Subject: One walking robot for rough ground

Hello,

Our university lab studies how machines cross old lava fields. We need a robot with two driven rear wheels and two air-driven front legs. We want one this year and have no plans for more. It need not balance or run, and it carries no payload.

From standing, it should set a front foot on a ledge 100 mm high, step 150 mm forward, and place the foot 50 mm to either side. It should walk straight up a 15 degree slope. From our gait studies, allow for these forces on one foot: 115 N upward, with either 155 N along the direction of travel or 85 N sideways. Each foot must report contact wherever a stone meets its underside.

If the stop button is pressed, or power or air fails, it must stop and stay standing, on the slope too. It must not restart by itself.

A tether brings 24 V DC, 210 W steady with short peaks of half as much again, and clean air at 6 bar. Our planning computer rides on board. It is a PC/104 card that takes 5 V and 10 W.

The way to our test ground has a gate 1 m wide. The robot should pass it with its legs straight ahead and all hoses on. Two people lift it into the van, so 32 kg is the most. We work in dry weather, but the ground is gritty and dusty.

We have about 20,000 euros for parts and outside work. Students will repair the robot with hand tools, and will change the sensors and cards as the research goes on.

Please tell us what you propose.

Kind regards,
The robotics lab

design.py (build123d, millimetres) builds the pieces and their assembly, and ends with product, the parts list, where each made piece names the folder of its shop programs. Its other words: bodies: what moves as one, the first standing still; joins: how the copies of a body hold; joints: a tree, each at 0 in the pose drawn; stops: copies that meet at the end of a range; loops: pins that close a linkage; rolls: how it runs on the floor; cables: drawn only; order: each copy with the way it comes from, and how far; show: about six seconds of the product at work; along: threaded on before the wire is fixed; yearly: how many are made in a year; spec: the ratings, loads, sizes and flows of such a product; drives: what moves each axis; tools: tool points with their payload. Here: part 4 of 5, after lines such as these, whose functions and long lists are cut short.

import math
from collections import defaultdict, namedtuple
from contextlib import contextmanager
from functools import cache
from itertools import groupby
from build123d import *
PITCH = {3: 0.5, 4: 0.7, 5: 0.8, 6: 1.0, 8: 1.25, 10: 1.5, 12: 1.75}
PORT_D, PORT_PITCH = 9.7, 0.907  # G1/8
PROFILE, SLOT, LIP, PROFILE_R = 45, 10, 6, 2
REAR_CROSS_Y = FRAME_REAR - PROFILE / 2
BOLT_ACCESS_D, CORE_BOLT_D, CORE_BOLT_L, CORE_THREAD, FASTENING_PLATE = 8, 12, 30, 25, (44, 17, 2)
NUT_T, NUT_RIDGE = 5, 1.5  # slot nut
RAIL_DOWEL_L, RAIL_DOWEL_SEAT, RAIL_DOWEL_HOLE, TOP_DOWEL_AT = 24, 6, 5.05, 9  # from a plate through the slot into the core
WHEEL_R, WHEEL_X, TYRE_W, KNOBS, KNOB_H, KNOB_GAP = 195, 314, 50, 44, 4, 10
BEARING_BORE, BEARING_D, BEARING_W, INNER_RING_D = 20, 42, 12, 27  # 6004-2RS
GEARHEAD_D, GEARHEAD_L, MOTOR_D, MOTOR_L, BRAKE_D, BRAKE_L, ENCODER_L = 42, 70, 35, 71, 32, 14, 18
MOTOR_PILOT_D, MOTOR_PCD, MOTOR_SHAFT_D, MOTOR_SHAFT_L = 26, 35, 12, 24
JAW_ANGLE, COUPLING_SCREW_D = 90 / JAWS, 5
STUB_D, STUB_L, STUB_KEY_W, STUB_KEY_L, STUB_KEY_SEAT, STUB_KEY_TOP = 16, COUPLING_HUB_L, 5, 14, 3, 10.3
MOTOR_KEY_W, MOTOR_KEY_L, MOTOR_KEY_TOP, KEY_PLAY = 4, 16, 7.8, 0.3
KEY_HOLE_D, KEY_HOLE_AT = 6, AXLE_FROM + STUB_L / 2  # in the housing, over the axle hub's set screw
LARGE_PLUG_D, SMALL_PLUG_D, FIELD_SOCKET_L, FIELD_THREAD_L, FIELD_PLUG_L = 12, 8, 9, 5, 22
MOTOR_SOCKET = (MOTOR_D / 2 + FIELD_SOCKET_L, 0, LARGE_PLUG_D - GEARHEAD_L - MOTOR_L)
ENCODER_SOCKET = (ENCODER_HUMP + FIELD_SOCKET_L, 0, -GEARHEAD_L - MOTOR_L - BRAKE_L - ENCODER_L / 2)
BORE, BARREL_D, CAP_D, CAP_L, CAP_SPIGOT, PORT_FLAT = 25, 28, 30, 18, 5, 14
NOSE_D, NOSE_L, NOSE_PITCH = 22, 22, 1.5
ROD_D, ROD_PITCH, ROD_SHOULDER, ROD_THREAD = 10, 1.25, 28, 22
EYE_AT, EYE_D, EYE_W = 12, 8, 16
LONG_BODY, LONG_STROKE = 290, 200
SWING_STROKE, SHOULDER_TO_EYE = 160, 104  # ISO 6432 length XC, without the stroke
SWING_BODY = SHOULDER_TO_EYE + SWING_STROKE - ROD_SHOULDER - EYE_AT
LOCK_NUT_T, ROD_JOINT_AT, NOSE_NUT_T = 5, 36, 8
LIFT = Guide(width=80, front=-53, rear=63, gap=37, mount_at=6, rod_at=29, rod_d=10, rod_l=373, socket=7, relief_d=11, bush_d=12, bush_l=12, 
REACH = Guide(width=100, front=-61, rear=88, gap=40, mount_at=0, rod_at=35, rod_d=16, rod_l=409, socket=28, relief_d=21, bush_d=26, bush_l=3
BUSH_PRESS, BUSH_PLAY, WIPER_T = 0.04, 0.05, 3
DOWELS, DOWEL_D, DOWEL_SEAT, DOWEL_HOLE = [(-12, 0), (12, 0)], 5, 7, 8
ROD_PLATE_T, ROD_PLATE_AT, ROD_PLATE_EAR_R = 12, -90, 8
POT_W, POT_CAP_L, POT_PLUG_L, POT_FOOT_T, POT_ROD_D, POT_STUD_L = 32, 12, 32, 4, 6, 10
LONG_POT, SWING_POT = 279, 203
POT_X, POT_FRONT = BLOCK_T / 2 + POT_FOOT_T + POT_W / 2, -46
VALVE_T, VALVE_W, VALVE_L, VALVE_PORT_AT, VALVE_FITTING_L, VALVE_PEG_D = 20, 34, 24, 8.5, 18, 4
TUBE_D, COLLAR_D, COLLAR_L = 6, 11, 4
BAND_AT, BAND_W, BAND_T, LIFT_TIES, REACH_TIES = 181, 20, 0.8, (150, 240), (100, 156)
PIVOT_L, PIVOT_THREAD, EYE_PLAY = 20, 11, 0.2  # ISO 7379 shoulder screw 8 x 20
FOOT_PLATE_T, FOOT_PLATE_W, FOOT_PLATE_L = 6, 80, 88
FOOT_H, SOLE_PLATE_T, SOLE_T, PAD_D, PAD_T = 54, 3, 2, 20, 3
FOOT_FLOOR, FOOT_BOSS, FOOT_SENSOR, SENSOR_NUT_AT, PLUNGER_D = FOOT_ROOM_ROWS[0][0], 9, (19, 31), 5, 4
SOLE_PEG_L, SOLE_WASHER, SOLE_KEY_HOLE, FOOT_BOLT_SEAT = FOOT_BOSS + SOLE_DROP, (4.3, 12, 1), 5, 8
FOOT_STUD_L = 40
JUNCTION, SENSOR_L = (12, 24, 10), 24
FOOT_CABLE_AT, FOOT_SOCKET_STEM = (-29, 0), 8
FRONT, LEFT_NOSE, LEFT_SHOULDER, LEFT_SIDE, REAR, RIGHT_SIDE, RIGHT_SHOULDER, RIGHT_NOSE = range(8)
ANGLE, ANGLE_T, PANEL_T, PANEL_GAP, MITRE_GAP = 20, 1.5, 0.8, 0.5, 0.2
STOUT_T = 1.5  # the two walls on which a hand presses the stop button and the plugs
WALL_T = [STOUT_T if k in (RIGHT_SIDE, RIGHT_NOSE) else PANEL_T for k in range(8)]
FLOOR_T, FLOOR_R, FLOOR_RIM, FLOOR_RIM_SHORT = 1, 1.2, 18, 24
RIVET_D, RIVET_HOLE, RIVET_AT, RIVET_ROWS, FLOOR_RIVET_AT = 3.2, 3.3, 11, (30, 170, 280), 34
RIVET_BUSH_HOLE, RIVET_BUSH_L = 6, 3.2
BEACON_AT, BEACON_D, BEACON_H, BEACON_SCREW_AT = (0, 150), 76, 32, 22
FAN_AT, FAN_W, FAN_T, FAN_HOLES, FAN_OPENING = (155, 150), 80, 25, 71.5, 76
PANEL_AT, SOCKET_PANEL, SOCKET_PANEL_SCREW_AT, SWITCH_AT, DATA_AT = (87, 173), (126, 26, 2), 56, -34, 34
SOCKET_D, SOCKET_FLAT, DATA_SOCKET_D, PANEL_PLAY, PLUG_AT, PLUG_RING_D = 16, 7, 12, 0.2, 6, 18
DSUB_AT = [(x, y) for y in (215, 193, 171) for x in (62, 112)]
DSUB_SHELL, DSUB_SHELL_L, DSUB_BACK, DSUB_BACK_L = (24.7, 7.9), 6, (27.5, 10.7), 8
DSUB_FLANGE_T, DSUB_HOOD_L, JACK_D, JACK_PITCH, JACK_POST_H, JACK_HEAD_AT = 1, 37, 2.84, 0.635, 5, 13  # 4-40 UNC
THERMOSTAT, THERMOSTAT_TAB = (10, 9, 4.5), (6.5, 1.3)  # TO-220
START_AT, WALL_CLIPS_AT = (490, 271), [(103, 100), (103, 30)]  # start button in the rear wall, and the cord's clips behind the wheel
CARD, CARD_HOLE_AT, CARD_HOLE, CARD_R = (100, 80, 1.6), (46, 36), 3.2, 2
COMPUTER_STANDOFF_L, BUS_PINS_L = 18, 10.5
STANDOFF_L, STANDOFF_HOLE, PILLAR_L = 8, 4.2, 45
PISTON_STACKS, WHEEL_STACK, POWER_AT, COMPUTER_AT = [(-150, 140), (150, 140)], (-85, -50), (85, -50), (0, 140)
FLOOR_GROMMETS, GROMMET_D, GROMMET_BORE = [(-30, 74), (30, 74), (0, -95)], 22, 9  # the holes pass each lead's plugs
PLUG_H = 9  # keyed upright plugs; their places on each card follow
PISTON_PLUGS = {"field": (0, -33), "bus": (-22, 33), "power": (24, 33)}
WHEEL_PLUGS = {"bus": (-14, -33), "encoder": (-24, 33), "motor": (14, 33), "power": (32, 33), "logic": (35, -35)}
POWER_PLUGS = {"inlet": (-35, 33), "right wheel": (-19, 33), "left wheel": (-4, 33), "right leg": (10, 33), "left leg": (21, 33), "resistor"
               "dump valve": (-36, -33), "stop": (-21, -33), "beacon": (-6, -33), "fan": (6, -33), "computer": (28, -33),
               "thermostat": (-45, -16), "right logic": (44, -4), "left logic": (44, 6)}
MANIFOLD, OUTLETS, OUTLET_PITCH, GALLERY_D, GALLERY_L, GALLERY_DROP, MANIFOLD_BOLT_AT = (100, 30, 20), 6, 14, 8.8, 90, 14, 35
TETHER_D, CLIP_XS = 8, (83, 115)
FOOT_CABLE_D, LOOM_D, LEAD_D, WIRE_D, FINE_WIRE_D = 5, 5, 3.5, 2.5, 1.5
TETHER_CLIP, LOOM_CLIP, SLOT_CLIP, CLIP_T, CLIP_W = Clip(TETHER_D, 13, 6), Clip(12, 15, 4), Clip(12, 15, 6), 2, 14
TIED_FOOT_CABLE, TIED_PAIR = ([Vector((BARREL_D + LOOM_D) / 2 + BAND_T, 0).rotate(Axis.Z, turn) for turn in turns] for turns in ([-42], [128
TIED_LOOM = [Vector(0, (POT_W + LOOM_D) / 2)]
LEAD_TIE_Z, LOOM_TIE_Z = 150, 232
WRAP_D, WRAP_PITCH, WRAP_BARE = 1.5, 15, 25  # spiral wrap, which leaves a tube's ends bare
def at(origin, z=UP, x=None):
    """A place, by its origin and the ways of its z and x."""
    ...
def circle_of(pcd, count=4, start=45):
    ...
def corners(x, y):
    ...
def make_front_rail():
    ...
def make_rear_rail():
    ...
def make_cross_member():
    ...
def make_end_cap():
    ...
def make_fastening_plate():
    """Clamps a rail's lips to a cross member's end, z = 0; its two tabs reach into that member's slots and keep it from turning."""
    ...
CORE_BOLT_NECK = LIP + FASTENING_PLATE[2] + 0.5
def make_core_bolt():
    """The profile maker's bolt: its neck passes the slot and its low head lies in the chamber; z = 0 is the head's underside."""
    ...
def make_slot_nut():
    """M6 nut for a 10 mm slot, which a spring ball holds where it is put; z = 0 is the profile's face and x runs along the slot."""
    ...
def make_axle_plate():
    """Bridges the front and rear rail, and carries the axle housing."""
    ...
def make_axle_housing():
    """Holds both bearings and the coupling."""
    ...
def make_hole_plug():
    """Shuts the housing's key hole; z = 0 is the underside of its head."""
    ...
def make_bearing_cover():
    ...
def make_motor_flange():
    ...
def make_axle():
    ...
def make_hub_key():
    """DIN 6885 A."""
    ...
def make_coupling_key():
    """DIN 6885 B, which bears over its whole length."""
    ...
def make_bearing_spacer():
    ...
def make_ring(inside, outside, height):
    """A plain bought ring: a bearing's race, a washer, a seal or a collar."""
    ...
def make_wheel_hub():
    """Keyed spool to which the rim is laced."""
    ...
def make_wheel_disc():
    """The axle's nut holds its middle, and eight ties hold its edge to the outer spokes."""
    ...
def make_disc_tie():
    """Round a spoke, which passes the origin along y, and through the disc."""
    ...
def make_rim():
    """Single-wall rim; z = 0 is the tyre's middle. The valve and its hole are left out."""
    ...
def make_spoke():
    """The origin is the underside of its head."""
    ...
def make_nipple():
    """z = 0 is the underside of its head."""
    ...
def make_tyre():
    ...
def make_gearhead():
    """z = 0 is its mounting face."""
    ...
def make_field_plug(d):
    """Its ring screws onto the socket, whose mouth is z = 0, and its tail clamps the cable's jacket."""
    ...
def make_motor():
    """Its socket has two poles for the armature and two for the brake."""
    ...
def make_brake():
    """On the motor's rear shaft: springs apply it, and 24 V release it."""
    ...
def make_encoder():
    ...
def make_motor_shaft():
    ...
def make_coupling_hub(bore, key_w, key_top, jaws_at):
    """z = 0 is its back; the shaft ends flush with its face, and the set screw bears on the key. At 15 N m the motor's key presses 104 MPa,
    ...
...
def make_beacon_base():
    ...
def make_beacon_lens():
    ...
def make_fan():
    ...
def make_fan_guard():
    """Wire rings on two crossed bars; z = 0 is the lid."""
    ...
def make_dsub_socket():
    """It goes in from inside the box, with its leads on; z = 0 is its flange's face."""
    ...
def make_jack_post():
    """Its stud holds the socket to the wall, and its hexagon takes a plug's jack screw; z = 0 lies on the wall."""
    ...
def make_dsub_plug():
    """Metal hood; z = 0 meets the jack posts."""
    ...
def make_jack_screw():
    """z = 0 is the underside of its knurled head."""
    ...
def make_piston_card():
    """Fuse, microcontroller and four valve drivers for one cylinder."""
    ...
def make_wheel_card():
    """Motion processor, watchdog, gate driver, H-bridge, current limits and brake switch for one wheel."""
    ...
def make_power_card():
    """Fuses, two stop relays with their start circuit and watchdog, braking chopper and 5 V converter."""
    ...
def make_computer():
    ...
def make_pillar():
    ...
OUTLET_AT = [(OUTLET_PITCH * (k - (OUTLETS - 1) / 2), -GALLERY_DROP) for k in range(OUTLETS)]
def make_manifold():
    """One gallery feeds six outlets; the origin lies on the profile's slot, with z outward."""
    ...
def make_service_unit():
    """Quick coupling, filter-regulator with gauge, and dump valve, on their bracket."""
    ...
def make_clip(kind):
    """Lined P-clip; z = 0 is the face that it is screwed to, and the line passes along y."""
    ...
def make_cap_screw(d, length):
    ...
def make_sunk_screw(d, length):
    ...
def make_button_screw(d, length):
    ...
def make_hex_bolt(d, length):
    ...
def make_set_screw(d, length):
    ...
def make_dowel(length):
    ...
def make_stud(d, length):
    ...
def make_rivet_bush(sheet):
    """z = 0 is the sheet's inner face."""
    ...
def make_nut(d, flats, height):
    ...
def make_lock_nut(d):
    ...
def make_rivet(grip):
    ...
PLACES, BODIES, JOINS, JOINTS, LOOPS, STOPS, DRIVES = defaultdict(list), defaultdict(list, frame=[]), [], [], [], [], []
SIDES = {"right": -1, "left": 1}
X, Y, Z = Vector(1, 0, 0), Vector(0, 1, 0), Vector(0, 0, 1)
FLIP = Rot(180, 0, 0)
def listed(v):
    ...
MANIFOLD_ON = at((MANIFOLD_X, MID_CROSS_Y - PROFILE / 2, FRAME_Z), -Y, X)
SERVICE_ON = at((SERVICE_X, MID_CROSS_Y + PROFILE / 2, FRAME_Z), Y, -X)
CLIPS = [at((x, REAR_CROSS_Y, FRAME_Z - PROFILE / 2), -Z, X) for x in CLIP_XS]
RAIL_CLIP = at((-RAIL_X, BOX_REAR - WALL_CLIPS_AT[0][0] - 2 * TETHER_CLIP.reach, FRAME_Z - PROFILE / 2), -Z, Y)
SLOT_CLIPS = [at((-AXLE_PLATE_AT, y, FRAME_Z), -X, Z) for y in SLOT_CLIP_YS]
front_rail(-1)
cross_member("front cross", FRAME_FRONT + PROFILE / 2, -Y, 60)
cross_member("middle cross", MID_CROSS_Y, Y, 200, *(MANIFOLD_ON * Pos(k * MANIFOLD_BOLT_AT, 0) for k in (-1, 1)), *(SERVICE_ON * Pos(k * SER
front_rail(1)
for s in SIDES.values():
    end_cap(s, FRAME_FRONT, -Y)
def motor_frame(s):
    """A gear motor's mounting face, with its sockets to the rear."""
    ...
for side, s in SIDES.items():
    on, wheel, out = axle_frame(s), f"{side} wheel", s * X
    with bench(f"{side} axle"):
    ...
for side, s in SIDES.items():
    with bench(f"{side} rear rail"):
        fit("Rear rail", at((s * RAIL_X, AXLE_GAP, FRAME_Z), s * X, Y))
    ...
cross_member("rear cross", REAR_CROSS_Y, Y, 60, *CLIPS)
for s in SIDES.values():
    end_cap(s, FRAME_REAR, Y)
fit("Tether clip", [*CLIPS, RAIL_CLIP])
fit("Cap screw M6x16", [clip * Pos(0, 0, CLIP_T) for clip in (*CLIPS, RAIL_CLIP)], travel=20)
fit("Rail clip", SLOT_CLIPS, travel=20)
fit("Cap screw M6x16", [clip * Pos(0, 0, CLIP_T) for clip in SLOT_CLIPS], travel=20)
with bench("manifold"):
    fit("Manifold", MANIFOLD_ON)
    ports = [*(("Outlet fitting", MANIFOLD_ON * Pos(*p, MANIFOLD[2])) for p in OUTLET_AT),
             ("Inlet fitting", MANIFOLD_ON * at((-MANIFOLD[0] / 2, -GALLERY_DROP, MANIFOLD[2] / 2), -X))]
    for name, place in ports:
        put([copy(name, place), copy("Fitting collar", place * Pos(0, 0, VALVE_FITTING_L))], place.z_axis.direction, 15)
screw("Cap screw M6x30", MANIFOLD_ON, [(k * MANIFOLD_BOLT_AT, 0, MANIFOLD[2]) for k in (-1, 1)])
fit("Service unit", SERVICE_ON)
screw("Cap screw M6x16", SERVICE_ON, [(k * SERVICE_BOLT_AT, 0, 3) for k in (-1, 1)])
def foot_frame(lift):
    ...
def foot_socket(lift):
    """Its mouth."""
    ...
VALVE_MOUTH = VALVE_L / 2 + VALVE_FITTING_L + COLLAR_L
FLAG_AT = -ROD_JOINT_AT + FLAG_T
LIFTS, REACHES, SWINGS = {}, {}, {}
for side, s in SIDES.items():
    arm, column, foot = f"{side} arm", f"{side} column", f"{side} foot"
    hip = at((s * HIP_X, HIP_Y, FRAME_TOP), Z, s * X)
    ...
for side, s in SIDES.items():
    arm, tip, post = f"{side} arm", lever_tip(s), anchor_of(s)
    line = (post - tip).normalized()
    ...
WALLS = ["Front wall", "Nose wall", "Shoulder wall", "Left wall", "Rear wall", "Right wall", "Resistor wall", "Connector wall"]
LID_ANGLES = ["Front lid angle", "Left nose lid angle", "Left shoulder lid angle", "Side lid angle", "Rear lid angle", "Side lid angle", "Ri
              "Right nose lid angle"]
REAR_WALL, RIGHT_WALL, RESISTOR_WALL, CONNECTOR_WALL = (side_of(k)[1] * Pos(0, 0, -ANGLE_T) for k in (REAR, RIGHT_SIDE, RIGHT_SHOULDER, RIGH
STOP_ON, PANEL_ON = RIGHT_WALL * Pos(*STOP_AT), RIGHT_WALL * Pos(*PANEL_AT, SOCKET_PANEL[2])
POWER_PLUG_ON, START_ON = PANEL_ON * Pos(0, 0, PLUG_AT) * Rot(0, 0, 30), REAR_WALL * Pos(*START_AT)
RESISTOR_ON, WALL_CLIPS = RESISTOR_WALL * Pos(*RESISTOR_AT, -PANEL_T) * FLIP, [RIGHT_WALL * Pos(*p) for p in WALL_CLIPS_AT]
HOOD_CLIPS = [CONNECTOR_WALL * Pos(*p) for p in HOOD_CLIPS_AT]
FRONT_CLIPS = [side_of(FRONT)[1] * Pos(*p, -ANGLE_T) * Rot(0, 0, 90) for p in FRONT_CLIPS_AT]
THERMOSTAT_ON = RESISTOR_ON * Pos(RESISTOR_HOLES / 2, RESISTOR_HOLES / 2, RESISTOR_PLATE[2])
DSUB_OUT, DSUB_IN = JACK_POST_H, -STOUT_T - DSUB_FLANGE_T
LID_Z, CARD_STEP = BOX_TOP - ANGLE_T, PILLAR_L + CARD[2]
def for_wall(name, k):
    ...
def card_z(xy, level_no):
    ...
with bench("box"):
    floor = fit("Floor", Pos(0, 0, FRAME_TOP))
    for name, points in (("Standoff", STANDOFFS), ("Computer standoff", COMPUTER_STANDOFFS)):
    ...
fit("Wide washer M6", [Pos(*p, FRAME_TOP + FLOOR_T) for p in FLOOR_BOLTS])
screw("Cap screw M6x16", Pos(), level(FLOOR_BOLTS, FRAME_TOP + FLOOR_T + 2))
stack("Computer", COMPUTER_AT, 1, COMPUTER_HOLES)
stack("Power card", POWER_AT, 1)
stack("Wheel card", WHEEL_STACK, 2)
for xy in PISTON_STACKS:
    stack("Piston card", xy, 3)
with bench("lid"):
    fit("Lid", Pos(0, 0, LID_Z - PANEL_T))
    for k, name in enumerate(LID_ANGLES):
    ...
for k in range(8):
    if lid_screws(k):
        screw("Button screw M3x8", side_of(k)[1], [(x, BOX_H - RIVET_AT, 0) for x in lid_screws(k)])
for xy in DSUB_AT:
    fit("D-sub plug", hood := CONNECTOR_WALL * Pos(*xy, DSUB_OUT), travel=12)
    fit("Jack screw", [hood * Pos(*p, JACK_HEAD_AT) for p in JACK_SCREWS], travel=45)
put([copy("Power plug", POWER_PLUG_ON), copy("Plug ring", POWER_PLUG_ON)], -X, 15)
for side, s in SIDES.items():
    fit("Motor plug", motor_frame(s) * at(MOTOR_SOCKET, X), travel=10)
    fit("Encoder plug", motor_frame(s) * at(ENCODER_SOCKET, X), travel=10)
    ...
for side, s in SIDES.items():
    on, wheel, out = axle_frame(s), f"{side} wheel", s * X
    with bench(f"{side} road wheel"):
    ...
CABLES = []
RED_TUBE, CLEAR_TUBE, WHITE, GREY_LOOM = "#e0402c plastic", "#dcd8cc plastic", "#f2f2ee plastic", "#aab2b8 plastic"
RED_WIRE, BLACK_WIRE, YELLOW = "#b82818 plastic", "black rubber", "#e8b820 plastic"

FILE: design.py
def rounded(corners):
    """The (body, point, way) stops of a line of (body, point) corners, each rounded as widely as its legs allow."""
    legs = [b - a for (_, a), (_, b) in zip(corners, corners[1:])]
    tangents = [0, *(math.tan(math.radians(a.get_angle(b)) / 2) for a, b in zip(legs, legs[1:])), 0]
    radii = [leg.length / max(t0 + t1, 0.001) for leg, t0, t1 in zip(legs, tangents, tangents[1:])]
    stops = [(*corners[0], legs[0])]
    for k, (body, corner) in enumerate(corners[1:-1]):
        back = min(radii[k], radii[k + 1]) * tangents[k + 1]
        stops += [(body, corner + sense * back * leg.normalized(), leg) for sense, leg in ((-1, legs[k]), (1, legs[k + 1]))]
    stops.append((*corners[-1], legs[-1]))
    return [a for a, b in zip(stops, stops[1:]) if (b[1] - a[1]).length > 0.5] + stops[-1:]


def cable(d, finish, stops):
    CABLES.append({"d": d, "finish": finish, "through": [[body, listed(point), listed(way.normalized())] for body, point, way in stops]})


def lay(d, finish, corners):
    cable(d, finish, rounded(corners))


def wrap(d, corners, bare=0):
    """Spiral wrap round a tube or bundle of that diameter, broken at the clips and where a joint bends it."""
    radius, clips = (d + WRAP_D) / 2, [clipped(clip, 0)[0][1] for clip in PLACES["Loom clip"] + PLACES["Rail clip"]]
    for body, run in groupby(rounded(corners), key=lambda stop: stop[0]):
        run = list(run)
        path = Wire([Line(p, q) if way.get_angle(q - p) < 0.5 else TangentArc(p, q, tangent=way) for (_, p, way), (_, q, _) in zip(run, run[1:])])
        out, turns = X + Y + Z, []
        for distance in range(bare, int(path.length) - bare, WRAP_PITCH // 3):  # three stops a turn
            middle, way = path @ (distance / path.length), path % (distance / path.length)
            out = way.cross(out).normalized().rotate(Axis((0, 0, 0), way), 30)
            free = all((middle - clip).length > CLIP_W for clip in clips)
            turns.append((free, (body, middle + radius * out, WRAP_PITCH * way + math.tau * radius * way.cross(out))))
        for free, stretch in groupby(turns, key=lambda turn: turn[0]):
            if len(stops := [stop for _, stop in stretch]) > 3 and free:
                cable(WRAP_D, WHITE, stops)


def along(body, *points, by=(0, 0, 0)):
    """Corners that one body carries."""
    return [(body, Vector(p) + Vector(by)) for p in points]


def round_unit(unit, *points):
    return [(unit.body, unit.point(*p)) for p in points]


def into(body, mouth, straight):
    """The last two corners of a lead, at a mouth that looks along its z."""
    return along(body, (mouth * Pos(0, 0, straight)).position, mouth.position)


def through_clip(clip, *marks, kind=TETHER_CLIP, body="frame"):
    return along(body, *((clip * Pos(kind.reach, y, kind.bore / 2 + CLIP_T)).position for y in marks))


def port_tubes(unit, station, *routes):
    """Fill and vent tube, from a valve pair to the Y fitting of its port. Each route: colour, valve port, straight, corners, branch, straight."""
    end = 2 * station - 1
    for finish, y, first, way, branch, last in routes:
        mouth = at(unit.point(unit.valve_x, y * VALVE_PORT_AT, unit.valves[station] + end * VALVE_MOUTH), end * unit.z)
        fitting = min(unit.mouths[station], key=lambda m: (m.position - unit.origin).dot(-unit.way(*branch))) * Pos(0, 0, COLLAR_L)
        lay(TUBE_D, finish, tube := into(unit.body, mouth, first)[::-1] + round_unit(unit, *way) + into(unit.body, fitting, last))
        if finish == RED_TUBE:
            wrap(TUBE_D, tube, WRAP_BARE)


def supply_end(unit):
    return into(unit.body, at(unit.point(unit.valve_x, VALVE_PORT_AT, unit.valves[0] + VALVE_MOUTH), unit.z), 24)


def outlet(k, straight):
    return into("frame", MANIFOLD_ON * Pos(*OUTLET_AT[k], MANIFOLD[2] + VALVE_FITTING_L + COLLAR_L), straight)[::-1]


def plug_end(unit, straight):
    return into(unit.body, unit.frame * Pos(unit.pot_x, 0, unit.pot_front + unit.pot_length + POT_PLUG_L), straight)


def strand(corners, offset):
    """The corners of a lead that keeps its place in a bundle; the offset is the one at the bundle's first corner."""
    points, lead = [p for _, p in corners], [corners[0][1] + offset]
    ways = [(b - a).normalized() for a, b in zip(points, points[1:])]
    for corner, way, after in zip(points[1:], ways, ways[1:] + ways[-1:]):
        lead.append(lead[-1] + way * (corner - lead[-1]).dot(way + after) / way.dot(way + after))
    return [(body, p) for (body, _), p in zip(corners, lead)]


def from_hood(k, aside, bundle):
    """Out of a hood and down into its bundle; the upper rows pass outside the lower ones."""
    row, pitch = k // 2, LOOM_D / 2
    out, hood = into("frame", CONNECTOR_WALL * Pos(DSUB_AT[k][0] + aside * pitch, DSUB_AT[k][1], DSUB_OUT + DSUB_HOOD_L), 40 - 10 * row)
    return [hood, out, *along("frame", (out[1].X, out[1].Y, 380 if row else 374)), *strand(bundle, Vector(pitch if row else -pitch, -aside * pitch))]


def clipped(clip, *marks, body="frame"):
    return through_clip(clip, *marks, kind=LOOM_CLIP, body=body)


# The looms leave the hoods in two bundles, which are clipped wherever they pass the tyre, and hang free only across the hips and the reaches.
# The right one runs down the wall and along the rail, 27 clear of the tyre, and up to its arm. The left one rounds the nose and crosses the front wall.
RIGHT_DROP = clipped(HOOD_CLIPS[1], 28, 8, -8, -28)
RIGHT_BUNDLE = (RIGHT_DROP + along("frame", (-250, -112, 266)) + clipped(SLOT_CLIPS[1], 28, 8) + clipped(SLOT_CLIPS[0], -8, -92) + along("frame", (-306, -354, 240))
                + along("right arm", (-317, -302, 238)) + clipped(REACHES["right"].clip, -96, -8, 8, body="right arm"))
ACROSS_FRONT = (clipped(HOOD_CLIPS[0], 28, 8, -8, -50) + along("frame", (-171, -92, 258), (-174, -131, 345)) + clipped(FRONT_CLIPS[0], 45, 8)
                + clipped(FRONT_CLIPS[1], -8, -45))
LEFT_BUNDLE = ACROSS_FRONT + along("frame", (204, -262, 408)) + clipped(REACHES["left"].clip, -104, -8, 8, body="left arm")

for side, s in SIDES.items():
    lift, reach, swing = LIFTS[side], REACHES[side], SWINGS[side]
    outer, inner = (RED_TUBE, CLEAR_TUBE)[::-s]
    port_tubes(lift, 1, (outer, s, 48, [(0, 5 * s, 350), (-70, 2 * s, 372), (-122, 0, 345)], (0, 0, -1), 47),
               (inner, -s, 43, [(0, -6 * s, 341), (-58, -4 * s, 362), (-108, 0, 340)], (0, 0, 1), 35))
    port_tubes(lift, 0, (CLEAR_TUBE, 1, 28, [(60, 54, 24), (56, 52, 72), (-40, 50, 76), (-96, 12, 62)], (0, 0, 1), 27),
               (RED_TUBE, -1, 40, [(68, 64, 14), (62, 62, 82), (-45, 58, 88), (-108, 12, 66)], (0, 0, -1), 39))
    port_tubes(reach, 0, (CLEAR_TUBE, 1, 26, [(62, 76, 40), (0, 86, 76), (-44, 78, 106)], (0, 1, 0), 50),
               (RED_TUBE, -1, 38, [(66, 84, 30), (0, 94, 88), (-52, 84, 122)], (0, -1, 0), 68))
    port_tubes(reach, 1, (CLEAR_TUBE, 1, 30, [(58, 82, 270)], (0, 0, -1), 40), (RED_TUBE, -1, 42, [(62, 94, 284)], (0, 0, 1), 52))
    port_tubes(swing, 0, (CLEAR_TUBE, 1, 24, [(66, 58, 6), (24, 62, 60), (8, 74, 112)], (1, 0, 0), 60),
               (RED_TUBE, -1, 36, [(66, 66, -6), (12, 66, 56), (-8, 78, 122)], (-1, 0, 0), 70))
    port_tubes(swing, 1, (CLEAR_TUBE, 1, 44, [(120, 16, 258)], (0, 0, -1), 78), (RED_TUBE, -1, 62, [(132, 6, 276)], (0, 0, 1), 90))
    for unit in (lift, reach, swing):
        low, high = unit.valves
        lay(TUBE_D, CLEAR_TUBE, round_unit(unit, *((unit.valve_x, -VALVE_PORT_AT, z) for z in (low + VALVE_MOUTH, high - VALVE_MOUTH))))
        plug_z = SWING_BODY - CAP_L / 2 if unit is swing else unit.pot_front + unit.pot_length + 6  # the swing's wires pass between the rear port's tubes
        sag = [(unit.valve_x + (44 if unit is lift else 14), 56, low + 50)]
        for z, x, bulge, between in ((high + 6, 4, 44, []), (low + 6, 10, 54, sag)):
            lay(WIRE_D, RED_WIRE, round_unit(unit, (unit.pot_x + x, POT_W / 2, plug_z), (unit.pot_x + x, bulge, plug_z), *between,
                                             (unit.valve_x, bulge, z), (unit.valve_x, VALVE_W / 2 + 1, z)))

    # Air: manifold to the three cylinders, with a hoop over the hip and a loop for the reach
    arm, column, hoop = reach.body, lift.body, 470 if s < 0 else 420
    lay(TUBE_D, CLEAR_TUBE, outlet(3 if s < 0 else 2, 42) + round_unit(swing, (-20, -53, 126), (128, -53, 126), (128, VALVE_PORT_AT, 122)) + supply_end(swing))
    lay(TUBE_D, CLEAR_TUBE, outlet(1 if s < 0 else 4, 110) + along("frame", (s * 180, -412, 236), (s * 186, -400, hoop - 62))
        + along(arm, (s * 245, -335, hoop), (s * 340, -344, hoop - 20)) + supply_end(reach))
    eye, pot_y, shared = LONG_BODY + EYE_AT, s * TIED_LOOM[0].Y, RIGHT_BUNDLE if s < 0 else LEFT_BUNDLE
    if s < 0:
        loop = along(arm, (-358, -572, 362), (-356, -572, 244)) + along(column, (-356, -620, 244), (-366, -628, 385))
        bundle = shared + clipped(reach.clip, 120, body=arm) + loop + clipped(lift.clip, 45, 8, -8, body=column)
        air = along("frame", (-170, -435, 215), (-190, -432, 345)) + along(arm, (-250, -445, 410), (-340, -500, 385)) + along(arm, *(p for _, p in loop[:2]), by=(9, 0, 0))
        air += along(column, *(p for _, p in loop[2:]), by=(9, 0, 0)) + along(column, (-340, -608, 446))
        foot_lead = from_hood(1, -1, bundle + clipped(lift.clip, -30, body=column)) + round_unit(lift, (30, 56, 290), (0, 44, eye))
        lift_loom = from_hood(1, 1, bundle + clipped(lift.clip, -46, body=column)) + round_unit(lift, (POT_X - 6, 66, 253))
        reach_loom = from_hood(3, -1, shared + clipped(reach.clip, 26, body=arm)) + round_unit(reach, (62, -34, 36), (POT_X, -40, 66))
    else:
        loop = along(arm, (254, -530, 376), (200, -530, 380), (212, -420, 374), (214, -338, 336), (210, -338, 272)) + along(column, (210, -490, 280), (214, -592, 306))
        bundle = shared + loop + along(column, (250, -590, 410))
        air = along("frame", (160, -440, 215), (178, -425, 392)) + along(arm, (256, -440, 400)) + [(body, p + (0, 0, 11)) for body, p in loop[:2]]
        air += [(body, p + (-11, 0, -4)) for body, p in loop[2:]] + along(column, (312, -560, 334), (400, -655, 296), (490, -690, 340), (490, -690, 440), (410, -675, 470))
        tied = [round_unit(lift, *((p.X, p.Y, LOOM_TIE_Z + k * 20) for k in (-1, 0.8))) for p in TIED_PAIR]
        foot_lead = from_hood(0, 1, bundle) + tied[1] + round_unit(lift, (-22, 44, 272), (0, 46, eye))
        lift_loom = from_hood(0, -1, bundle) + tied[0] + round_unit(lift, (-30, 44, 264), (POT_X - 6, 62, 253))
        reach_loom = from_hood(2, 1, shared + clipped(reach.clip, 30, body=arm)) + round_unit(reach, (POT_X, 78, 0), (POT_X, 44, 66))
    lay(TUBE_D, CLEAR_TUBE, outlet(0 if s < 0 else 5, 95) + air + supply_end(lift))
    wrap(LOOM_CLIP.bore, shared)
    pair = [(body, (p + q) / 2) for (body, p), (_, q) in zip(foot_lead, lift_loom)]  # these two go on together from the arm's clip
    wrap(2 * LOOM_D, pair[len(shared) + 2:len(bundle) + 4], WRAP_BARE)
    lay(LOOM_D, BLACK_WIRE, lift_loom + along(column, lift.point(POT_X - 6, POT_W / 2, POT_FRONT + LONG_POT + 20)))
    lay(LOOM_D, WHITE, reach_loom + round_unit(reach, (POT_X, s * 36, 104), (POT_X, pot_y, LEAD_TIE_Z - 18), (POT_X, pot_y, LEAD_TIE_Z + 14), (POT_X - 6, s * 40, 204),
                                               (POT_X - 6, s * 42, 256), (POT_X - 6, s * (POT_W - 1) / 2, 256)))

    # The foot's cable passes the cylinder's eye, is tied down the barrel beside the guide rod's track, and hangs in an S to its plug
    (x, y, _), sole = TIED_FOOT_CABLE[0], foot_frame(lift)
    front = round_unit(lift, (0, 8, eye), (0, -8, eye), (0, -27, eye), (19, -27, 274), (x, y, LIFT_TIES[1] + 16), (x, y, LIFT_TIES[1]), (x, y, LIFT_TIES[0]),
                       (x, y, LIFT_TIES[0] - 18), (26, -44, 112), (62, -48, 68), (116, -48, -30), (100, -48, -84))
    lay(FOOT_CABLE_D, WHITE, foot_lead + front + along(lift.moving, lift.point(5, -48, -128), lift.point(-72, -42, -156))
        + into(lift.moving, foot_socket(lift) * Pos(0, 0, FIELD_PLUG_L), 20))
    junction = sole * Pos(*FOOT_CABLE_AT, FOOT_FLOOR + JUNCTION[2])
    slack = along(lift.moving, *((sole * Pos(*p)).position for p in ((8, 10, 42), (8, -10, 30))))
    lay(WIRE_D, GREY_LOOM, into(lift.moving, sole * Pos(*FOOT_CABLE_AT, FOOT_H + FOOT_PLATE_T - FOOT_SOCKET_STEM) * FLIP, 10)[::-1] + slack + into(lift.moving, junction, 12))
    for x, y in corners(*FOOT_SENSOR):
        terminal = junction * Pos(x / 6, math.copysign(8, y))
        lay(FINE_WIRE_D, RED_WIRE, into(lift.moving, terminal, 18)[::-1] + into(lift.moving, sole * Pos(x, y, SENSOR_L), 14))

lay(LOOM_D, WHITE, from_hood(4, -1, ACROSS_FRONT) + round_unit(SWINGS["right"], (100, -45, 300)) + plug_end(SWINGS["right"], 36))
lay(LOOM_D, WHITE, from_hood(5, 1, RIGHT_DROP) + along("frame", (-200, -130, 300)) + plug_end(SWINGS["left"], 45))

# Tether: air hose to the service unit and 24 V to the plug, twisted together on the floor. Each has a clip on the rear cross member,
# and three more lead the cord down the box and under the rail, 11 clear of the tyre.
TETHER = [(-90, 132), (-170, 120), (-250, 110), (-330, 110), (-410, 122), (-490, 142)]
twist = [along("frame", *((x, y + sense * (-1) ** k * 9, 4.5 + 3 * (sense > 0)) for k, (x, y) in enumerate(TETHER))) for sense in (-1, 1)]
service_in, service_out = (SERVICE_ON * at((k * 54, -20, 19), k * X) for k in (-1, 1))
cord_clip, hose_clip = CLIPS
down_the_wall = through_clip(WALL_CLIPS[0], 22, 8) + through_clip(WALL_CLIPS[1], -8, -WALL_CLIPS_AT[1][1] - PROFILE - TETHER_D / 2 - CLIP_T)
under_the_frame = through_clip(RAIL_CLIP, -9) + through_clip(cord_clip, REAR_CROSS_Y - down_the_wall[-1][1].Y, 9, -9, -45)
lay(TETHER_D, YELLOW, into("frame", service_in, 55)[::-1] + along("frame", (95, -60, 150), (122, 40, 150)) + through_clip(hose_clip, 45, 9, -9, -45)
    + along("frame", (110, 200, 12)) + twist[0])
lay(TETHER_D, WHITE, into("frame", POWER_PLUG_ON * at((0, -30, 8), -Y), 10)[::-1] + down_the_wall + under_the_frame + along("frame", (84, 200, 15)) + twist[1])
inlet = MANIFOLD_ON * at((-MANIFOLD[0] / 2 - VALVE_FITTING_L - COLLAR_L, -GALLERY_DROP, MANIFOLD[2] / 2), -X)
lay(TUBE_D, CLEAR_TUBE, into("frame", service_out, 30)[::-1] + along("frame", (-135, -160, 172), (-140, -218, 172)) + into("frame", inlet, 30))


# Inside the box
def card_plug(stack_at, level_no, xy, rise=26):
    return into("frame", Pos(stack_at[0] + xy[0], stack_at[1] + xy[1], card_z(stack_at, level_no) + CARD[2] + PLUG_H), rise)


def from_power(name, rise):
    return card_plug(POWER_AT, 0, POWER_PLUGS[name], rise)[::-1]


def from_computer(k, rise):
    return card_plug(COMPUTER_AT, 0, (38 * math.copysign(1, k), 12 * abs(k) - 33), rise)[::-1]


def beside(end, dy):
    """Enters a stack level with the corner above its plug, from so far before or behind it."""
    return along("frame", end[0][1] + (0, dy, 0)) + end


for stack_at, (side, s), sockets in zip(PISTON_STACKS, SIDES.items(), ((5, 3, 1), (4, 2, 0))):
    for n, k in enumerate(sockets):
        corner, socket = into("frame", CONNECTOR_WALL * Pos(*DSUB_AT[k], DSUB_IN - DSUB_BACK_L) * FLIP, 22 + 7 * n + 21 * (s > 0))
        lay(LOOM_D, GREY_LOOM, [socket, corner, *along("frame", (corner[1].X, 25, corner[1].Z))] + beside(card_plug(stack_at, n, PISTON_PLUGS["field"]), -42 + 4 * n))
        bus = beside(card_plug(stack_at, n, PISTON_PLUGS["bus"], 20), 30)
        start = from_computer(s * (4 - n), 20 + n * CARD_STEP)
        lay(LEAD_D, GREY_LOOM, start + along("frame", (s * (78 - 4 * n), bus[0][1].Y, bus[0][1].Z)) + bus)
        power = card_plug(stack_at, n, PISTON_PLUGS["power"], 16)
        if n:
            lay(LEAD_D, RED_WIRE, beside(card_plug(stack_at, n - 1, PISTON_PLUGS["power"], 30), 28)[::-1] + beside(power, 28))
        else:
            lay(LEAD_D, RED_WIRE, from_power(f"{side} leg", 135) + along("frame", (s * 70, 60, 400), (s * 84, 210, 400)) + beside(power, 37))

for n, (side, s) in enumerate(SIDES.items()):
    x, y = FLOOR_GROMMETS[n]
    for name, d, finish, aside, socket in (("motor", LOOM_D, BLACK_WIRE, 1.9, MOTOR_SOCKET), ("encoder", LEAD_D, GREY_LOOM, -2.6, ENCODER_SOCKET)):
        start, plug = card_plug(WHEEL_STACK, n, WHEEL_PLUGS[name], 24)[::-1], motor_frame(s) * at(socket, X) * Pos(0, 0, FIELD_PLUG_L)
        height = start[1][1].Z
        lay(d, finish, start + along("frame", (start[1][1].X, y - 8, height), (x + s * aside, y, height), (x + s * aside, y, 224)) + into("frame", plug, 20))
    lay(WIRE_D, RED_WIRE, into("frame", at((s * 52, -MOTOR_D / 2, WHEEL_R), -Y), 14)[::-1] + into("frame", at((s * 29, -BRAKE_D / 2, WHEEL_R), -Y), 15.5))
    logic = card_plug(WHEEL_STACK, n, WHEEL_PLUGS["logic"], 20)
    lay(WIRE_D, RED_WIRE, from_power(f"{side} logic", 32 + n * 40) + along("frame", (10, logic[0][1].Y + 24, logic[0][1].Z + 8)) + logic)
    power = beside(card_plug(WHEEL_STACK, n, WHEEL_PLUGS["power"], 20), 36)
    lay(LOOM_D, RED_WIRE, from_power(f"{side} wheel", 20 + n * CARD_STEP) + along("frame", (30, power[0][1].Y, power[0][1].Z)) + power)
    bus = beside(card_plug(WHEEL_STACK, n, WHEEL_PLUGS["bus"], 20), -26)
    lay(LEAD_D, GREY_LOOM, from_computer(s, 110) + along("frame", (-8 - 8 * n, 60, 370), (-8 - 8 * n, bus[0][1].Y, bus[0][1].Z + 10)) + bus)

socket_back, switch_back = PANEL_ON * Pos(0, 0, -16) * FLIP, PANEL_ON * Pos(SWITCH_AT, 0, -20 - SOCKET_PANEL[2]) * FLIP
lay(LEAD_D, RED_WIRE, into("frame", socket_back * Pos(-3, 0), 24)[::-1] + into("frame", switch_back * Pos(6, 0), 18))
for finish, start, aside in ((RED_WIRE, switch_back * Pos(-6, 0), -2), (BLACK_WIRE, socket_back * Pos(3, 0), 2)):
    lay(LEAD_D, finish, into("frame", start, 150)[::-1] + [(body, p + (aside, 0, 0)) for body, p in from_power("inlet", 150)[::-1]])
lay(LEAD_D, GREY_LOOM, into("frame", PANEL_ON * Pos(DATA_AT, 0, -16) * FLIP, 150)[::-1] + card_plug(COMPUTER_AT, 0, (-20, -40), 150))
lay(LEAD_D, RED_WIRE, from_power("computer", 60) + card_plug(COMPUTER_AT, 0, (20, -40), 60))
lay(LOOM_D, YELLOW, into("frame", STOP_ON * Pos(2, 0) * FLIP, 190)[::-1] + from_power("stop", 240)[::-1])
lay(LEAD_D, YELLOW, into("frame", STOP_ON * Pos(-3, 0) * FLIP, 48.5)[::-1] + into("frame", START_ON * Pos(0, 0, -26) * FLIP, 20)[1:])
lay(LEAD_D, RED_WIRE, into("frame", RESISTOR_ON * Pos(0, -12, 4), 20)[::-1] + along("frame", (-110, 74, 450)) + from_power("resistor", 180)[::-1])
thermostat_leads = THERMOSTAT_ON * at((0, -THERMOSTAT_TAB[0] / 2 - 1 - THERMOSTAT[1], THERMOSTAT[2] / 2), -Y)
for aside in (-2, 2):
    start, end = into("frame", Pos(aside, 0) * thermostat_leads, 14)[::-1], from_power("thermostat", 170 + aside)[::-1]
    lay(FINE_WIRE_D, YELLOW, start + along("frame", (-190, 85, 440), (-100, 80, 440), by=(0, 0, aside)) + [(body, p + (0, aside, 0)) for body, p in end])
lay(LEAD_D, BLACK_WIRE, into("frame", Pos(*BEACON_AT, LID_Z) * FLIP, 70)[::-1] + from_power("beacon", 220)[::-1])
lay(WIRE_D, BLACK_WIRE, into("frame", at((FAN_AT[0] - FAN_W / 2, FAN_AT[1], LID_Z - FAN_T + 4), -X), 25)[::-1] + from_power("fan", 200)[::-1])
lay(LEAD_D, BLACK_WIRE, from_power("dump valve", 30) + along("frame", (*FLOOR_GROMMETS[2], 291), (*FLOOR_GROMMETS[2], 215)) + into("frame", SERVICE_ON * Pos(18, 8, 30), 22))

if __name__ == "__main__":

    def copies(name, piece):
        return [place * piece for place in PLACES[name]]

    assembly = Compound(children=[
        *copies("Front rail", make_front_rail()),  # Front rail
        *copies("Slot nut", make_slot_nut()),  # Slot nut
        *copies("Cross member", make_cross_member()),  # Cross member
        *copies("Fastening plate", make_fastening_plate()),  # Fastening plate
        *copies("Core bolt", make_core_bolt()),  # Core bolt
        *copies("End cap", make_end_cap()),  # End cap
        *copies("Axle", make_axle()),  # Axle
        *copies("Bearing outer ring", make_ring(INNER_RING_D + 0.6, BEARING_D, BEARING_W)),  # Bearing outer ring

        *copies("Bearing inner ring", make_ring(BEARING_BORE, INNER_RING_D, BEARING_W)),  # Bearing inner ring
        *copies("Bearing spacer", make_bearing_spacer()),  # Bearing spacer
        *copies("Hub key", make_hub_key()),  # Hub key
        *copies("Gearhead", make_gearhead()),  # Gearhead
        *copies("Motor shaft", make_motor_shaft()),  # Motor shaft
        *copies("Motor", make_motor()),  # Motor
        *copies("Brake", make_brake()),  # Brake
        *copies("Encoder", make_encoder()),  # Encoder
        *copies("Motor flange", make_motor_flange()),  # Motor flange
        *copies("Sunk screw M3x12", make_sunk_screw(3, 12)),  # Sunk screw M3x12
        *copies("Axle housing", make_axle_housing()),  # Axle housing
        *copies("Bearing cover", make_bearing_cover()),  # Bearing cover
        *copies("Cap screw M3x8", make_cap_screw(3, 8)),  # Cap screw M3x8
        *copies("Axle plate", make_axle_plate()),  # Axle plate
        *copies("Rail dowel", make_dowel(RAIL_DOWEL_L)),  # Rail dowel
        *copies("Cap screw M5x10", make_cap_screw(5, 10)),  # Cap screw M5x10
        *copies("Coupling key", make_coupling_key()),  # Coupling key
        *copies("Axle coupling hub", make_coupling_hub(STUB_D, STUB_KEY_W, STUB_KEY_TOP, 2 * JAW_ANGLE)),  # Axle coupling hub
        *copies("Motor coupling hub", make_coupling_hub(MOTOR_SHAFT_D, MOTOR_KEY_W, MOTOR_KEY_TOP, 0)),  # Motor coupling hub
        *copies("Spider", make_spider()),  # Spider
        *copies("Hole plug", make_hole_plug()),  # Hole plug
        *copies("Motor plug", make_field_plug(LARGE_PLUG_D)),  # Motor plug
        *copies("Encoder plug", make_field_plug(SMALL_PLUG_D)),  # Encoder plug
        *copies("Cap screw M3x12", make_cap_screw(3, 12)),  # Cap screw M3x12
        *copies("Cap screw M6x16", make_cap_screw(6, 16)),  # Cap screw M6x16
        *copies("Rear rail", make_rear_rail()),  # Rear rail
        *copies("Tether clip", make_clip(TETHER_CLIP)),  # Tether clip
        *copies("Loom clip", make_clip(LOOM_CLIP)),  # Loom clip
        *copies("Rail clip", make_clip(SLOT_CLIP)),  # Rail clip
        *copies("Cap screw M6x12", make_cap_screw(6, 12)),  # Cap screw M6x12
        *copies("Manifold", make_manifold()),  # Manifold
        *copies("Outlet fitting", make_push_in_fitting(5, 4)),  # Outlet fitting
        *copies("Fitting collar", make_collar()),  # Fitting collar
        *copies("Inlet fitting", make_push_in_fitting(PORT_D, 5.5)),  # Inlet fitting
        *copies("Cap screw M6x30", make_cap_screw(6, 30)),  # Cap screw M6x30
        *copies("Service unit", make_service_unit()),  # Service unit
        *copies("Hip bracket", make_hip_bracket()),  # Hip bracket
        *copies("Outer spacer", make_outer_spacer()),  # Outer spacer
        *copies("Hip spacer", make_hip_spacer()),  # Hip spacer
        *copies("Cap screw M6x20", make_cap_screw(6, 20)),  # Cap screw M6x20
        *copies("Anchor plate", make_anchor_plate()),  # Anchor plate
        *copies("Anchor post", make_anchor_post()),  # Anchor post
        *copies("Sunk screw M8x20", make_sunk_screw(8, 20)),  # Sunk screw M8x20
        *copies("Foot body", make_foot_body()),  # Foot body
        *copies("Sensor nut", make_nut(8, 13, 4)),  # Sensor nut
        *copies("Foot sensor", make_foot_sensor()),  # Foot sensor
        *copies("Plunger", make_plunger()),  # Plunger
        *copies("Sensor junction", make_sensor_junction()),  # Sensor junction
        *copies("Hex bolt M5x70", make_hex_bolt(5, 70)),  # Hex bolt M5x70
        *copies("Sunk screw M4x25", make_sunk_screw(4, 25)),  # Sunk screw M4x25
        *copies("Wide washer M4", make_ring(*SOLE_WASHER)),  # Wide washer M4
        *copies("Foot stud", make_stud(5, FOOT_STUD_L)),  # Foot stud
        *copies("Sole plate", make_sole_plate()),  # Sole plate
        *copies("Sole", make_sole()),  # Sole
        *copies("Cable tie", make_cable_tie()),  # Cable tie
        *copies("Foot pad", make_foot_pad()),  # Foot pad
        *copies("Foot plate", make_foot_plate()),  # Foot plate
        *copies("Lock nut M5", make_lock_nut(5)),  # Lock nut M5
        *copies("Foot socket", make_foot_socket()),  # Foot socket
        *copies("Foot plug", make_field_plug(SMALL_PLUG_D)),  # Foot plug
        *copies("Rod plate", make_rod_plate()),  # Rod plate
        *copies("Guide rod", make_guide_rod()),  # Guide rod
        *copies("Sunk screw M6x16", make_sunk_screw(6, 16)),  # Sunk screw M6x16
        *copies("Rod coupling", make_rod_coupling()),  # Rod coupling
        *copies("Reach rod", make_reach_rod()),  # Reach rod
        *copies("Guide block", make_guide_block()),  # Guide block
        *copies("Guide bush", make_bush(LIFT)),  # Guide bush
        *copies("Guide wiper", make_wiper(LIFT)),  # Guide wiper
        *copies("Reach block", make_reach_block()),  # Reach block
        *copies("Reach bush", make_ball_bush(REACH)),  # Reach bush
        *copies("Reach wiper", make_wiper(REACH)),  # Reach wiper
        *copies("Long barrel", make_barrel(LONG_BODY)),  # Long barrel
        *copies("Long piston rod", make_piston_rod(LONG_BODY, LONG_STROKE)),  # Long piston rod
        *copies("Front cap", make_front_cap()),  # Front cap
        *copies("Rear cap", make_rear_cap()),  # Rear cap
        *copies("Rod seal", make_ring(ROD_D, 16, 6)),  # Rod seal
        *copies("Rod bush", make_ring(ROD_D + 0.06, 12, 16)),  # Rod bush
        *copies("Piston guide ring", make_ring(22, BORE - 0.1, 6)),  # Piston guide ring
        *copies("Piston seal", make_ring(18, BORE, 5)),  # Piston seal
        *copies("Set screw M5x8", make_set_screw(5, 8)),  # Set screw M5x8
        *copies("Rod nut", make_nut(ROD_D, 16, LOCK_NUT_T)),  # Rod nut
        *copies("Band clip", make_band_clip()),  # Band clip
        *copies("Barrel tie", make_barrel_tie()),  # Barrel tie
        *copies("Column tie", make_column_tie()),  # Column tie
        *copies("Loom tie", make_loom_tie()),  # Loom tie
        *copies("Potentiometer tie", make_potentiometer_tie()),  # Potentiometer tie
        *copies("Reach tie", make_reach_tie()),  # Reach tie
        *copies("Column dowel", make_dowel(16)),  # Column dowel
        *copies("Column bracket", make_column_bracket()),  # Column bracket
        *copies("Cap screw M5x40", make_cap_screw(5, 40)),  # Cap screw M5x40
        *copies("Button screw M5x6", make_button_screw(5, 6)),  # Button screw M5x6
        *copies("Y fitting", make_y_fitting()),  # Y fitting
        *copies("Stem collar", make_ring(TUBE_D + 0.1, COLLAR_D, COLLAR_L)),  # Stem collar
        *copies("Long potentiometer", make_pot_body(LONG_POT)),  # Long potentiometer
        *copies("Potentiometer cap", make_pot_cap()),  # Potentiometer cap
        *copies("Potentiometer plug", make_pot_plug()),  # Potentiometer plug
        *copies("Long potentiometer rod", make_pot_rod(LONG_STROKE, POT_FRONT - ROD_PLATE_AT)),  # Long potentiometer rod
        *copies("Cap screw M4x10", make_cap_screw(4, 10)),  # Cap screw M4x10
        *copies("Valve clamp", make_valve_clamp()),  # Valve clamp
        *copies("Valve body", make_valve_body()),  # Valve body
        *copies("Valve coils", make_valve_coils()),  # Valve coils
        *copies("Valve collar", make_collar()),  # Valve collar
        *copies("Cap screw M4x65", make_cap_screw(4, 65)),  # Cap screw M4x65
        *copies("Cap screw M4x70", make_cap_screw(4, 70)),  # Cap screw M4x70
        *copies("Lock nut M4", make_lock_nut(4)),  # Lock nut M4
        *copies("Tube plug", make_tube_plug()),  # Tube plug
        *copies("Lever dowel", make_dowel(14)),  # Lever dowel
        *copies("Hip pin", make_hip_pin()),  # Hip pin
        *copies("Sunk screw M5x14", make_sunk_screw(5, 14)),  # Sunk screw M5x14
        *copies("Elbow fitting", make_elbow_fitting()),  # Elbow fitting
        *copies("Wide washer M8", make_ring(8.4, 24, 2)),  # Wide washer M8
        *copies("Button screw M8x16", make_button_screw(8, 16)),  # Button screw M8x16
        *copies("Swing barrel", make_barrel(SWING_BODY)),  # Swing barrel
        *copies("Swing piston rod", make_piston_rod(SWING_BODY, SWING_STROKE)),  # Swing piston rod
        *copies("Potentiometer bracket", make_potentiometer_bracket()),  # Potentiometer bracket
        *copies("Nose nut", make_nut(NOSE_D, 27, NOSE_NUT_T)),  # Nose nut
        *copies("Stroke collar", make_stroke_collar()),  # Stroke collar
        *copies("Rod flag", make_rod_flag()),  # Rod flag
        *copies("Rod end", make_rod_end()),  # Rod end
        *copies("Rod end ball", make_rod_end_ball()),  # Rod end ball
        *copies("Saddle", make_saddle()),  # Saddle
        *copies("Swing potentiometer", make_pot_body(SWING_POT)),  # Swing potentiometer
        *copies("Swing potentiometer rod", make_pot_rod(SWING_STROKE, -FLAG_AT)),  # Swing potentiometer rod
        *copies("Cap screw M4x14", make_cap_screw(4, 14)),  # Cap screw M4x14
        *copies("Saddle tie", make_saddle_tie()),  # Saddle tie
        *copies("Pivot screw", make_pivot_screw()),  # Pivot screw
        *copies("Lever spacer", make_lever_spacer()),  # Lever spacer
        *copies("Swing lever", make_swing_lever()),  # Swing lever
        *copies("Cap screw M5x16", make_cap_screw(5, 16)),  # Cap screw M5x16
        *copies("Cap screw M10x80", make_cap_screw(10, 80)),  # Cap screw M10x80
        *copies("Lock nut M10", make_lock_nut(10)),  # Lock nut M10
        *copies("Floor", make_floor()),  # Floor
        *copies("Standoff", make_ring(3, STANDOFF_HOLE, STANDOFF_L)),  # Standoff
        *copies("Computer standoff", make_ring(3, STANDOFF_HOLE, COMPUTER_STANDOFF_L)),  # Computer standoff
        *copies("Floor grommet", make_grommet()),  # Floor grommet
        *copies("Front wall", make_front_wall()),  # Front wall
        *copies("Floor rivet", make_rivet(FLOOR_T + PANEL_T)),  # Floor rivet
        *copies("Nose wall", make_nose_wall()),  # Nose wall
        *copies("Rivet bush", make_rivet_bush(PANEL_T)),  # Rivet bush
        *copies("Shoulder wall", make_shoulder_wall()),  # Shoulder wall
        *copies("Resistor wall", make_resistor_wall()),  # Resistor wall
        *copies("Left wall", make_left_wall()),  # Left wall
        *copies("Rear wall", make_rear_wall()),  # Rear wall
        *copies("Right wall", make_right_wall()),  # Right wall
        *copies("Long rivet bush", make_rivet_bush(STOUT_T)),  # Long rivet bush
        *copies("Long floor rivet", make_rivet(FLOOR_T + STOUT_T)),  # Long floor rivet
        *copies("Connector wall", make_connector_wall()),  # Connector wall
        *copies("Corner angle", make_corner_angle()),  # Corner angle
        *copies("Rivet", make_rivet(ANGLE_T + PANEL_T)),  # Rivet
        *copies("Long rivet", make_rivet(ANGLE_T + STOUT_T)),  # Long rivet
        *copies("D-sub socket", make_dsub_socket()),  # D-sub socket
        *copies("Jack post", make_jack_post()),  # Jack post
        *copies("Jack post nut", make_nut(JACK_D, 4.75, 1.6)),  # Jack post nut
        *copies("Braking resistor", make_braking_resistor()),  # Braking resistor
        *copies("Thermostat", make_thermostat()),  # Thermostat
        *copies("Button screw M3x10", make_button_screw(3, 10)),  # Button screw M3x10
        *copies("Start button", make_start_button()),  # Start button
        *copies("Lock nut M6", make_lock_nut(6)),  # Lock nut M6
        *copies("Stop box", make_stop_box()),  # Stop box
        *copies("Stop collar", make_stop_collar()),  # Stop collar
        *copies("Stop button", make_stop_button()),  # Stop button
        *copies("Cap screw M4x8", make_cap_screw(4, 8)),  # Cap screw M4x8
        *copies("Socket panel", make_socket_panel()),  # Socket panel
        *copies("Panel socket", make_panel_socket()),  # Panel socket
        *copies("Socket nut", make_nut(SOCKET_D, 19, 3)),  # Socket nut
        *copies("Data socket", make_data_socket()),  # Data socket
        *copies("Data socket nut", make_nut(DATA_SOCKET_D, 14, 3)),  # Data socket nut
        *copies("Main switch", make_main_switch()),  # Main switch
        *copies("Switch nut", make_nut(12, 14, 2.5)),  # Switch nut
        *copies("Cap screw M3x10", make_cap_screw(3, 10)),  # Cap screw M3x10
        *copies("Lock nut M3", make_lock_nut(3)),  # Lock nut M3
        *copies("Wide washer M6", make_ring(6.6, 22, 2)),  # Wide washer M6
        *copies("Computer", make_computer()),  # Computer
        *copies("Power card", make_power_card()),  # Power card
        *copies("Wheel card", make_wheel_card()),  # Wheel card
        *copies("Pillar", make_pillar()),  # Pillar
        *copies("Piston card", make_piston_card()),  # Piston card
        *copies("Lid", make_lid()),  # Lid
        *copies("Front lid angle", make_front_lid_angle()),  # Front lid angle
        *copies("Left nose lid angle", make_left_nose_lid_angle()),  # Left nose lid angle
        *copies("Left shoulder lid angle", make_left_shoulder_lid_angle()),  # Left shoulder lid angle
        *copies("Side lid angle", make_side_lid_angle()),  # Side lid angle
        *copies("Rear lid angle", make_rear_lid_angle()),  # Rear lid angle
        *copies("Right shoulder lid angle", make_right_shoulder_lid_angle()),  # Right shoulder lid angle
        *copies("Right nose lid angle", make_right_nose_lid_angle()),  # Right nose lid angle
        *copies("Beacon base", make_beacon_base()),  # Beacon base
        *copies("Beacon lens", make_beacon_lens()),  # Beacon lens
        *copies("Fan guard", make_fan_guard()),  # Fan guard
        *copies("Fan", make_fan()),  # Fan
        *copies("Button screw M4x35", make_button_screw(4, 35)),  # Button screw M4x35
        *copies("Button screw M3x8", make_button_screw(3, 8)),  # Button screw M3x8
        *copies("D-sub plug", make_dsub_plug()),  # D-sub plug
        *copies("Jack screw", make_jack_screw()),  # Jack screw
        *copies("Power plug", make_power_plug()),  # Power plug
        *copies("Plug ring", make_plug_ring()),  # Plug ring
        *copies("Rim", make_rim()),  # Rim
        *copies("Spoke", make_spoke()),  # Spoke
        *copies("Nipple", make_nipple()),  # Nipple
        *copies("Tyre", make_tyre()),  # Tyre
        *copies("Wheel hub", make_wheel_hub()),  # Wheel hub
        *copies("Wheel disc", make_wheel_disc()),  # Wheel disc
        *copies("Disc tie", make_disc_tie()),  # Disc tie
        *copies("Wide washer M10", make_ring(10.5, 30, 2.5)),  # Wide washer M10
    ])


def made(name, material, finish=None, folder=None, **more):
    return {name: {"folder": folder or name.lower().replace(" ", "_"), "material": material, **({"finish": finish} if finish else {}), **more}}


def bought(name, unit, finish=None, material=None, grams=None, threads=(), **more):
    extra = {"finish": finish, "material": material, "grams": grams, "threads": list(threads)}
    return {name: {"bought": unit, **{key: value for key, value in extra.items() if value}, **more}}


def male(d, start, end, pitch=None):
    return {"male": True, "d": d, "pitch": pitch or PITCH[d], "from": listed(start), "to": listed(end)}


def female(d, start, end, pitch=None):
    return {**male(d, start, end, pitch), "male": False}


def tapped(d, points, z0, z1):
    return [female(d, (*p, z0), (*p, z1)) for p in points]


ALU, SHEET, EXTRUDED = "aluminium 6061-T6", "aluminium 5052-H32", "aluminium 6063-T6"
BEARING = f"sealed ball bearing 6004-2RS, {BEARING_BORE} x {BEARING_D} x {BEARING_W}"
CYLINDER = "ISO 6432 air cylinder, bore 25, double acting, cushioned, 10 bar"
POTENTIOMETER = "linear potentiometer 5 kOhm with ball coupling and junction plug"
VALVE = "twin 2/2 solenoid valve 24 V 2 x 1.9 W, both normally closed and tight both ways, 5 ms, 8 bar, with bleed button, 6 mm push-in fittings and silencer"
FITTING = "push-in fitting for 6 mm tube"
GEAR_MOTOR = "DC gear motor 24 V 90 W, planetary gearbox 156:1, spring-applied brake 0.1 N m, encoder 500 lines"
FOOT_SWITCH = "optical plunger switch 5 V 10 mA"
POWER_PLUG = "round right-angle plug with locking ring, 4 poles, 48 V 15 A"
STOP = "emergency stop button 40 mm in box, 3 NC, 24 V 6 A"
BEACON = "flashing beacon 24 V 2 W"
RED, GREY, BLACK, TURQUOISE = "#d8351f plastic", "#59636a plastic", "black plastic", "#45b8b0 plastic"
STANDARDS = {"Cap screw": "ISO4762", "Sunk screw": "ISO10642", "Button screw": "ISO7380", "Hex bolt": "ISO4017", "Set screw": "ISO4026", "Lock nut": "ISO10511"}
PORT_THREAD = [male(PORT_D, (0, 0, 0), (0, 0, -5.5), PORT_PITCH)]
PIECES = [
    *(made(name, EXTRUDED, "aluminium") for name in ("Front rail", "Rear rail", "Cross member", "Corner angle", *dict.fromkeys(LID_ANGLES))),
    *(made(name, SHEET, "aluminium") for name in ("Floor", "Lid", *dict.fromkeys(WALLS), "Wheel disc", "Potentiometer bracket", "Rod flag")),
    *(made(name, ALU, "aluminium") for name in ("Axle plate", "Axle housing", "Bearing cover", "Motor flange", "Wheel hub", "Guide block", "Reach block", "Column bracket",
                                                "Hip bracket", "Outer spacer", "Hip spacer", "Swing lever", "Anchor plate", "Valve clamp", "Foot plate", "Manifold")),
    *(made(name, "aluminium 7075-T6", "aluminium") for name in ("Rod plate", "Lever spacer", "Anchor post")),
    *(made(name, "stainless steel 303") for name in ("Axle", "Hip pin", "Bearing spacer")),
    *(made(name, "hardened shaft steel", "chrome") for name in ("Guide rod", "Reach rod")),
    *(made(name, "PA12", BLACK) for name in ("Foot body", "Sole plate", "Saddle")),
    made("Sole", "rubber NR", "black rubber"),
    *(made(name, "acetal (POM)", BLACK) for name in ("Socket panel", "Stroke collar")),
    *(made(name, "FR4") for name in ("Piston card", "Wheel card", "Power card")),
    *(bought(name, f"{STANDARDS[name.rpartition(' ')[0]]} {name.rpartition(' ')[2]}", "zinc steel") for name in PLACES if name.rpartition(" ")[0] in STANDARDS),
    bought("Sensor nut", "ISO4035 M8x1", "zinc steel"),
    bought("Rod nut", "ISO4035 M10x1.25", "zinc steel"),
    bought("Lever dowel", f"ISO2338 {DOWEL_D}x14", "steel"),
    bought("Column dowel", f"ISO2338 {DOWEL_D}x16", "steel"),
    bought("Rail dowel", f"ISO2338 {DOWEL_D}x{RAIL_DOWEL_L}", "steel"),
    bought("Foot stud", f"ROD M5x{FOOT_STUD_L}", "zinc steel"),
    bought("Guide bush", f"PTFE-lined wrapped bush ISO 3547, {LIFT.rod_d} x {LIFT.bush_d} x {LIFT.bush_l}", "bronze", "steel", 3),
    bought("Reach bush", f"self-aligning linear ball bushing ISO 10285, {REACH.rod_d} x {REACH.bush_d} x {REACH.bush_l}, plastic cage, 2400 N static", BLACK, "acetal", 28),
    *(bought(f"{kind} wiper", f"rod wiper in a steel case, {g.rod_d} x {g.wiper_d} x {WIPER_T}", "black rubber", "rubber NBR", grams)
      for kind, g, grams in (("Guide", LIFT, 0.7), ("Reach", REACH, 2.5))),
    bought("Pivot screw", "shoulder screw ISO 7379, 8 x 20", "blackened steel", "steel", 14, [male(6, (0, 0, -PIVOT_L), (0, 0, -PIVOT_L - PIVOT_THREAD))]),
    *(bought(for_wall(name, k), f"RIVET {RIVET_D}x{t + WALL_T[k]:g}", "aluminium") for name, t in (("Rivet", ANGLE_T), ("Floor rivet", FLOOR_T)) for k in (REAR, RIGHT_SIDE)),
    *(bought(for_wall("Rivet bush", k), f"knurled rivet bush, thread 3, for sheet {WALL_T[k]}", "zinc steel", "steel", 1, tapped(3, [(0, 0)], RIVET_BUSH_L, -WALL_T[k]))
      for k in (REAR, RIGHT_SIDE)),
    bought("Standoff", f"STANDOFF M3x{STANDOFF_L}"),
    bought("Computer standoff", f"STANDOFF M3x{COMPUTER_STANDOFF_L}"),
    bought("Foot pad", f"FOOT {PAD_D}x{PAD_T}", "black rubber"),
    bought("Bearing inner ring", BEARING, "steel", "steel", 22),
    bought("Bearing outer ring", BEARING, "steel", "steel", 47),
    bought("Wide washer M4", "large washer ISO 7093, 4.3 x 12 x 1", "zinc steel", "steel", 0.8),
    bought("Wide washer M6", "extra large washer ISO 7094, 6.6 x 22 x 2", "zinc steel", "steel", 5),
    bought("Wide washer M8", "large washer ISO 7093, 8.4 x 24 x 2", "zinc steel", "steel", 6),
    bought("Wide washer M10", "large washer ISO 7093, 10.5 x 30 x 2.5", "zinc steel", "steel", 12),
    bought("Hub key", "parallel key DIN 6885 A 6 x 6 x 25", "steel", "steel", 7),
    bought("Coupling key", f"parallel key DIN 6885 B 5 x 5 x {STUB_KEY_L}", "steel", "steel", 3),
    bought("Hole plug", f"rubber blanking plug for hole {KEY_HOLE_D}", "black rubber", "rubber NBR", 0.2),
    bought("End cap", "end cap with ribbed pegs for 45 x 45 profile", "#3c4a52 plastic", "PA6", 8),
    bought("Fastening plate", "standard fastening plate with anti-twist tabs, slot 10", "zinc steel", "steel", 12),
    bought("Core bolt", "core bolt with low head for slot 10, thread 12 x 30", "zinc steel", "steel", 29, [male(CORE_BOLT_D, (0, 0, -CORE_BOLT_NECK), (0, 0, -CORE_BOLT_L))]),
    bought("Tether clip", "rubber-lined P-clip 8", "zinc steel", "steel", 6),
    *(bought(f"{name} clip", f"rubber-lined P-clip {kind.bore} for screw {kind.screw}", "zinc steel", "steel", 6) for name, kind in (("Loom", LOOM_CLIP), ("Rail", SLOT_CLIP))),
    bought("Slot nut", "slot nut with spring ball, slot 10, M6", "zinc steel", "steel", 11, tapped(6, [(0, 0)], NUT_RIDGE - LIP, -LIP - NUT_T)),
    bought("Gearhead", GEAR_MOTOR, "steel", "steel", 420, tapped(3, circle_of(MOTOR_PCD, start=0), 0, -8)),
    bought("Motor", GEAR_MOTOR, "black paint", "steel", 340, [male(LARGE_PLUG_D, MOTOR_SOCKET, Vector(MOTOR_SOCKET) - (FIELD_SOCKET_L - 1) * X, 1)]),
    bought("Brake", GEAR_MOTOR, "steel", "steel", 55),
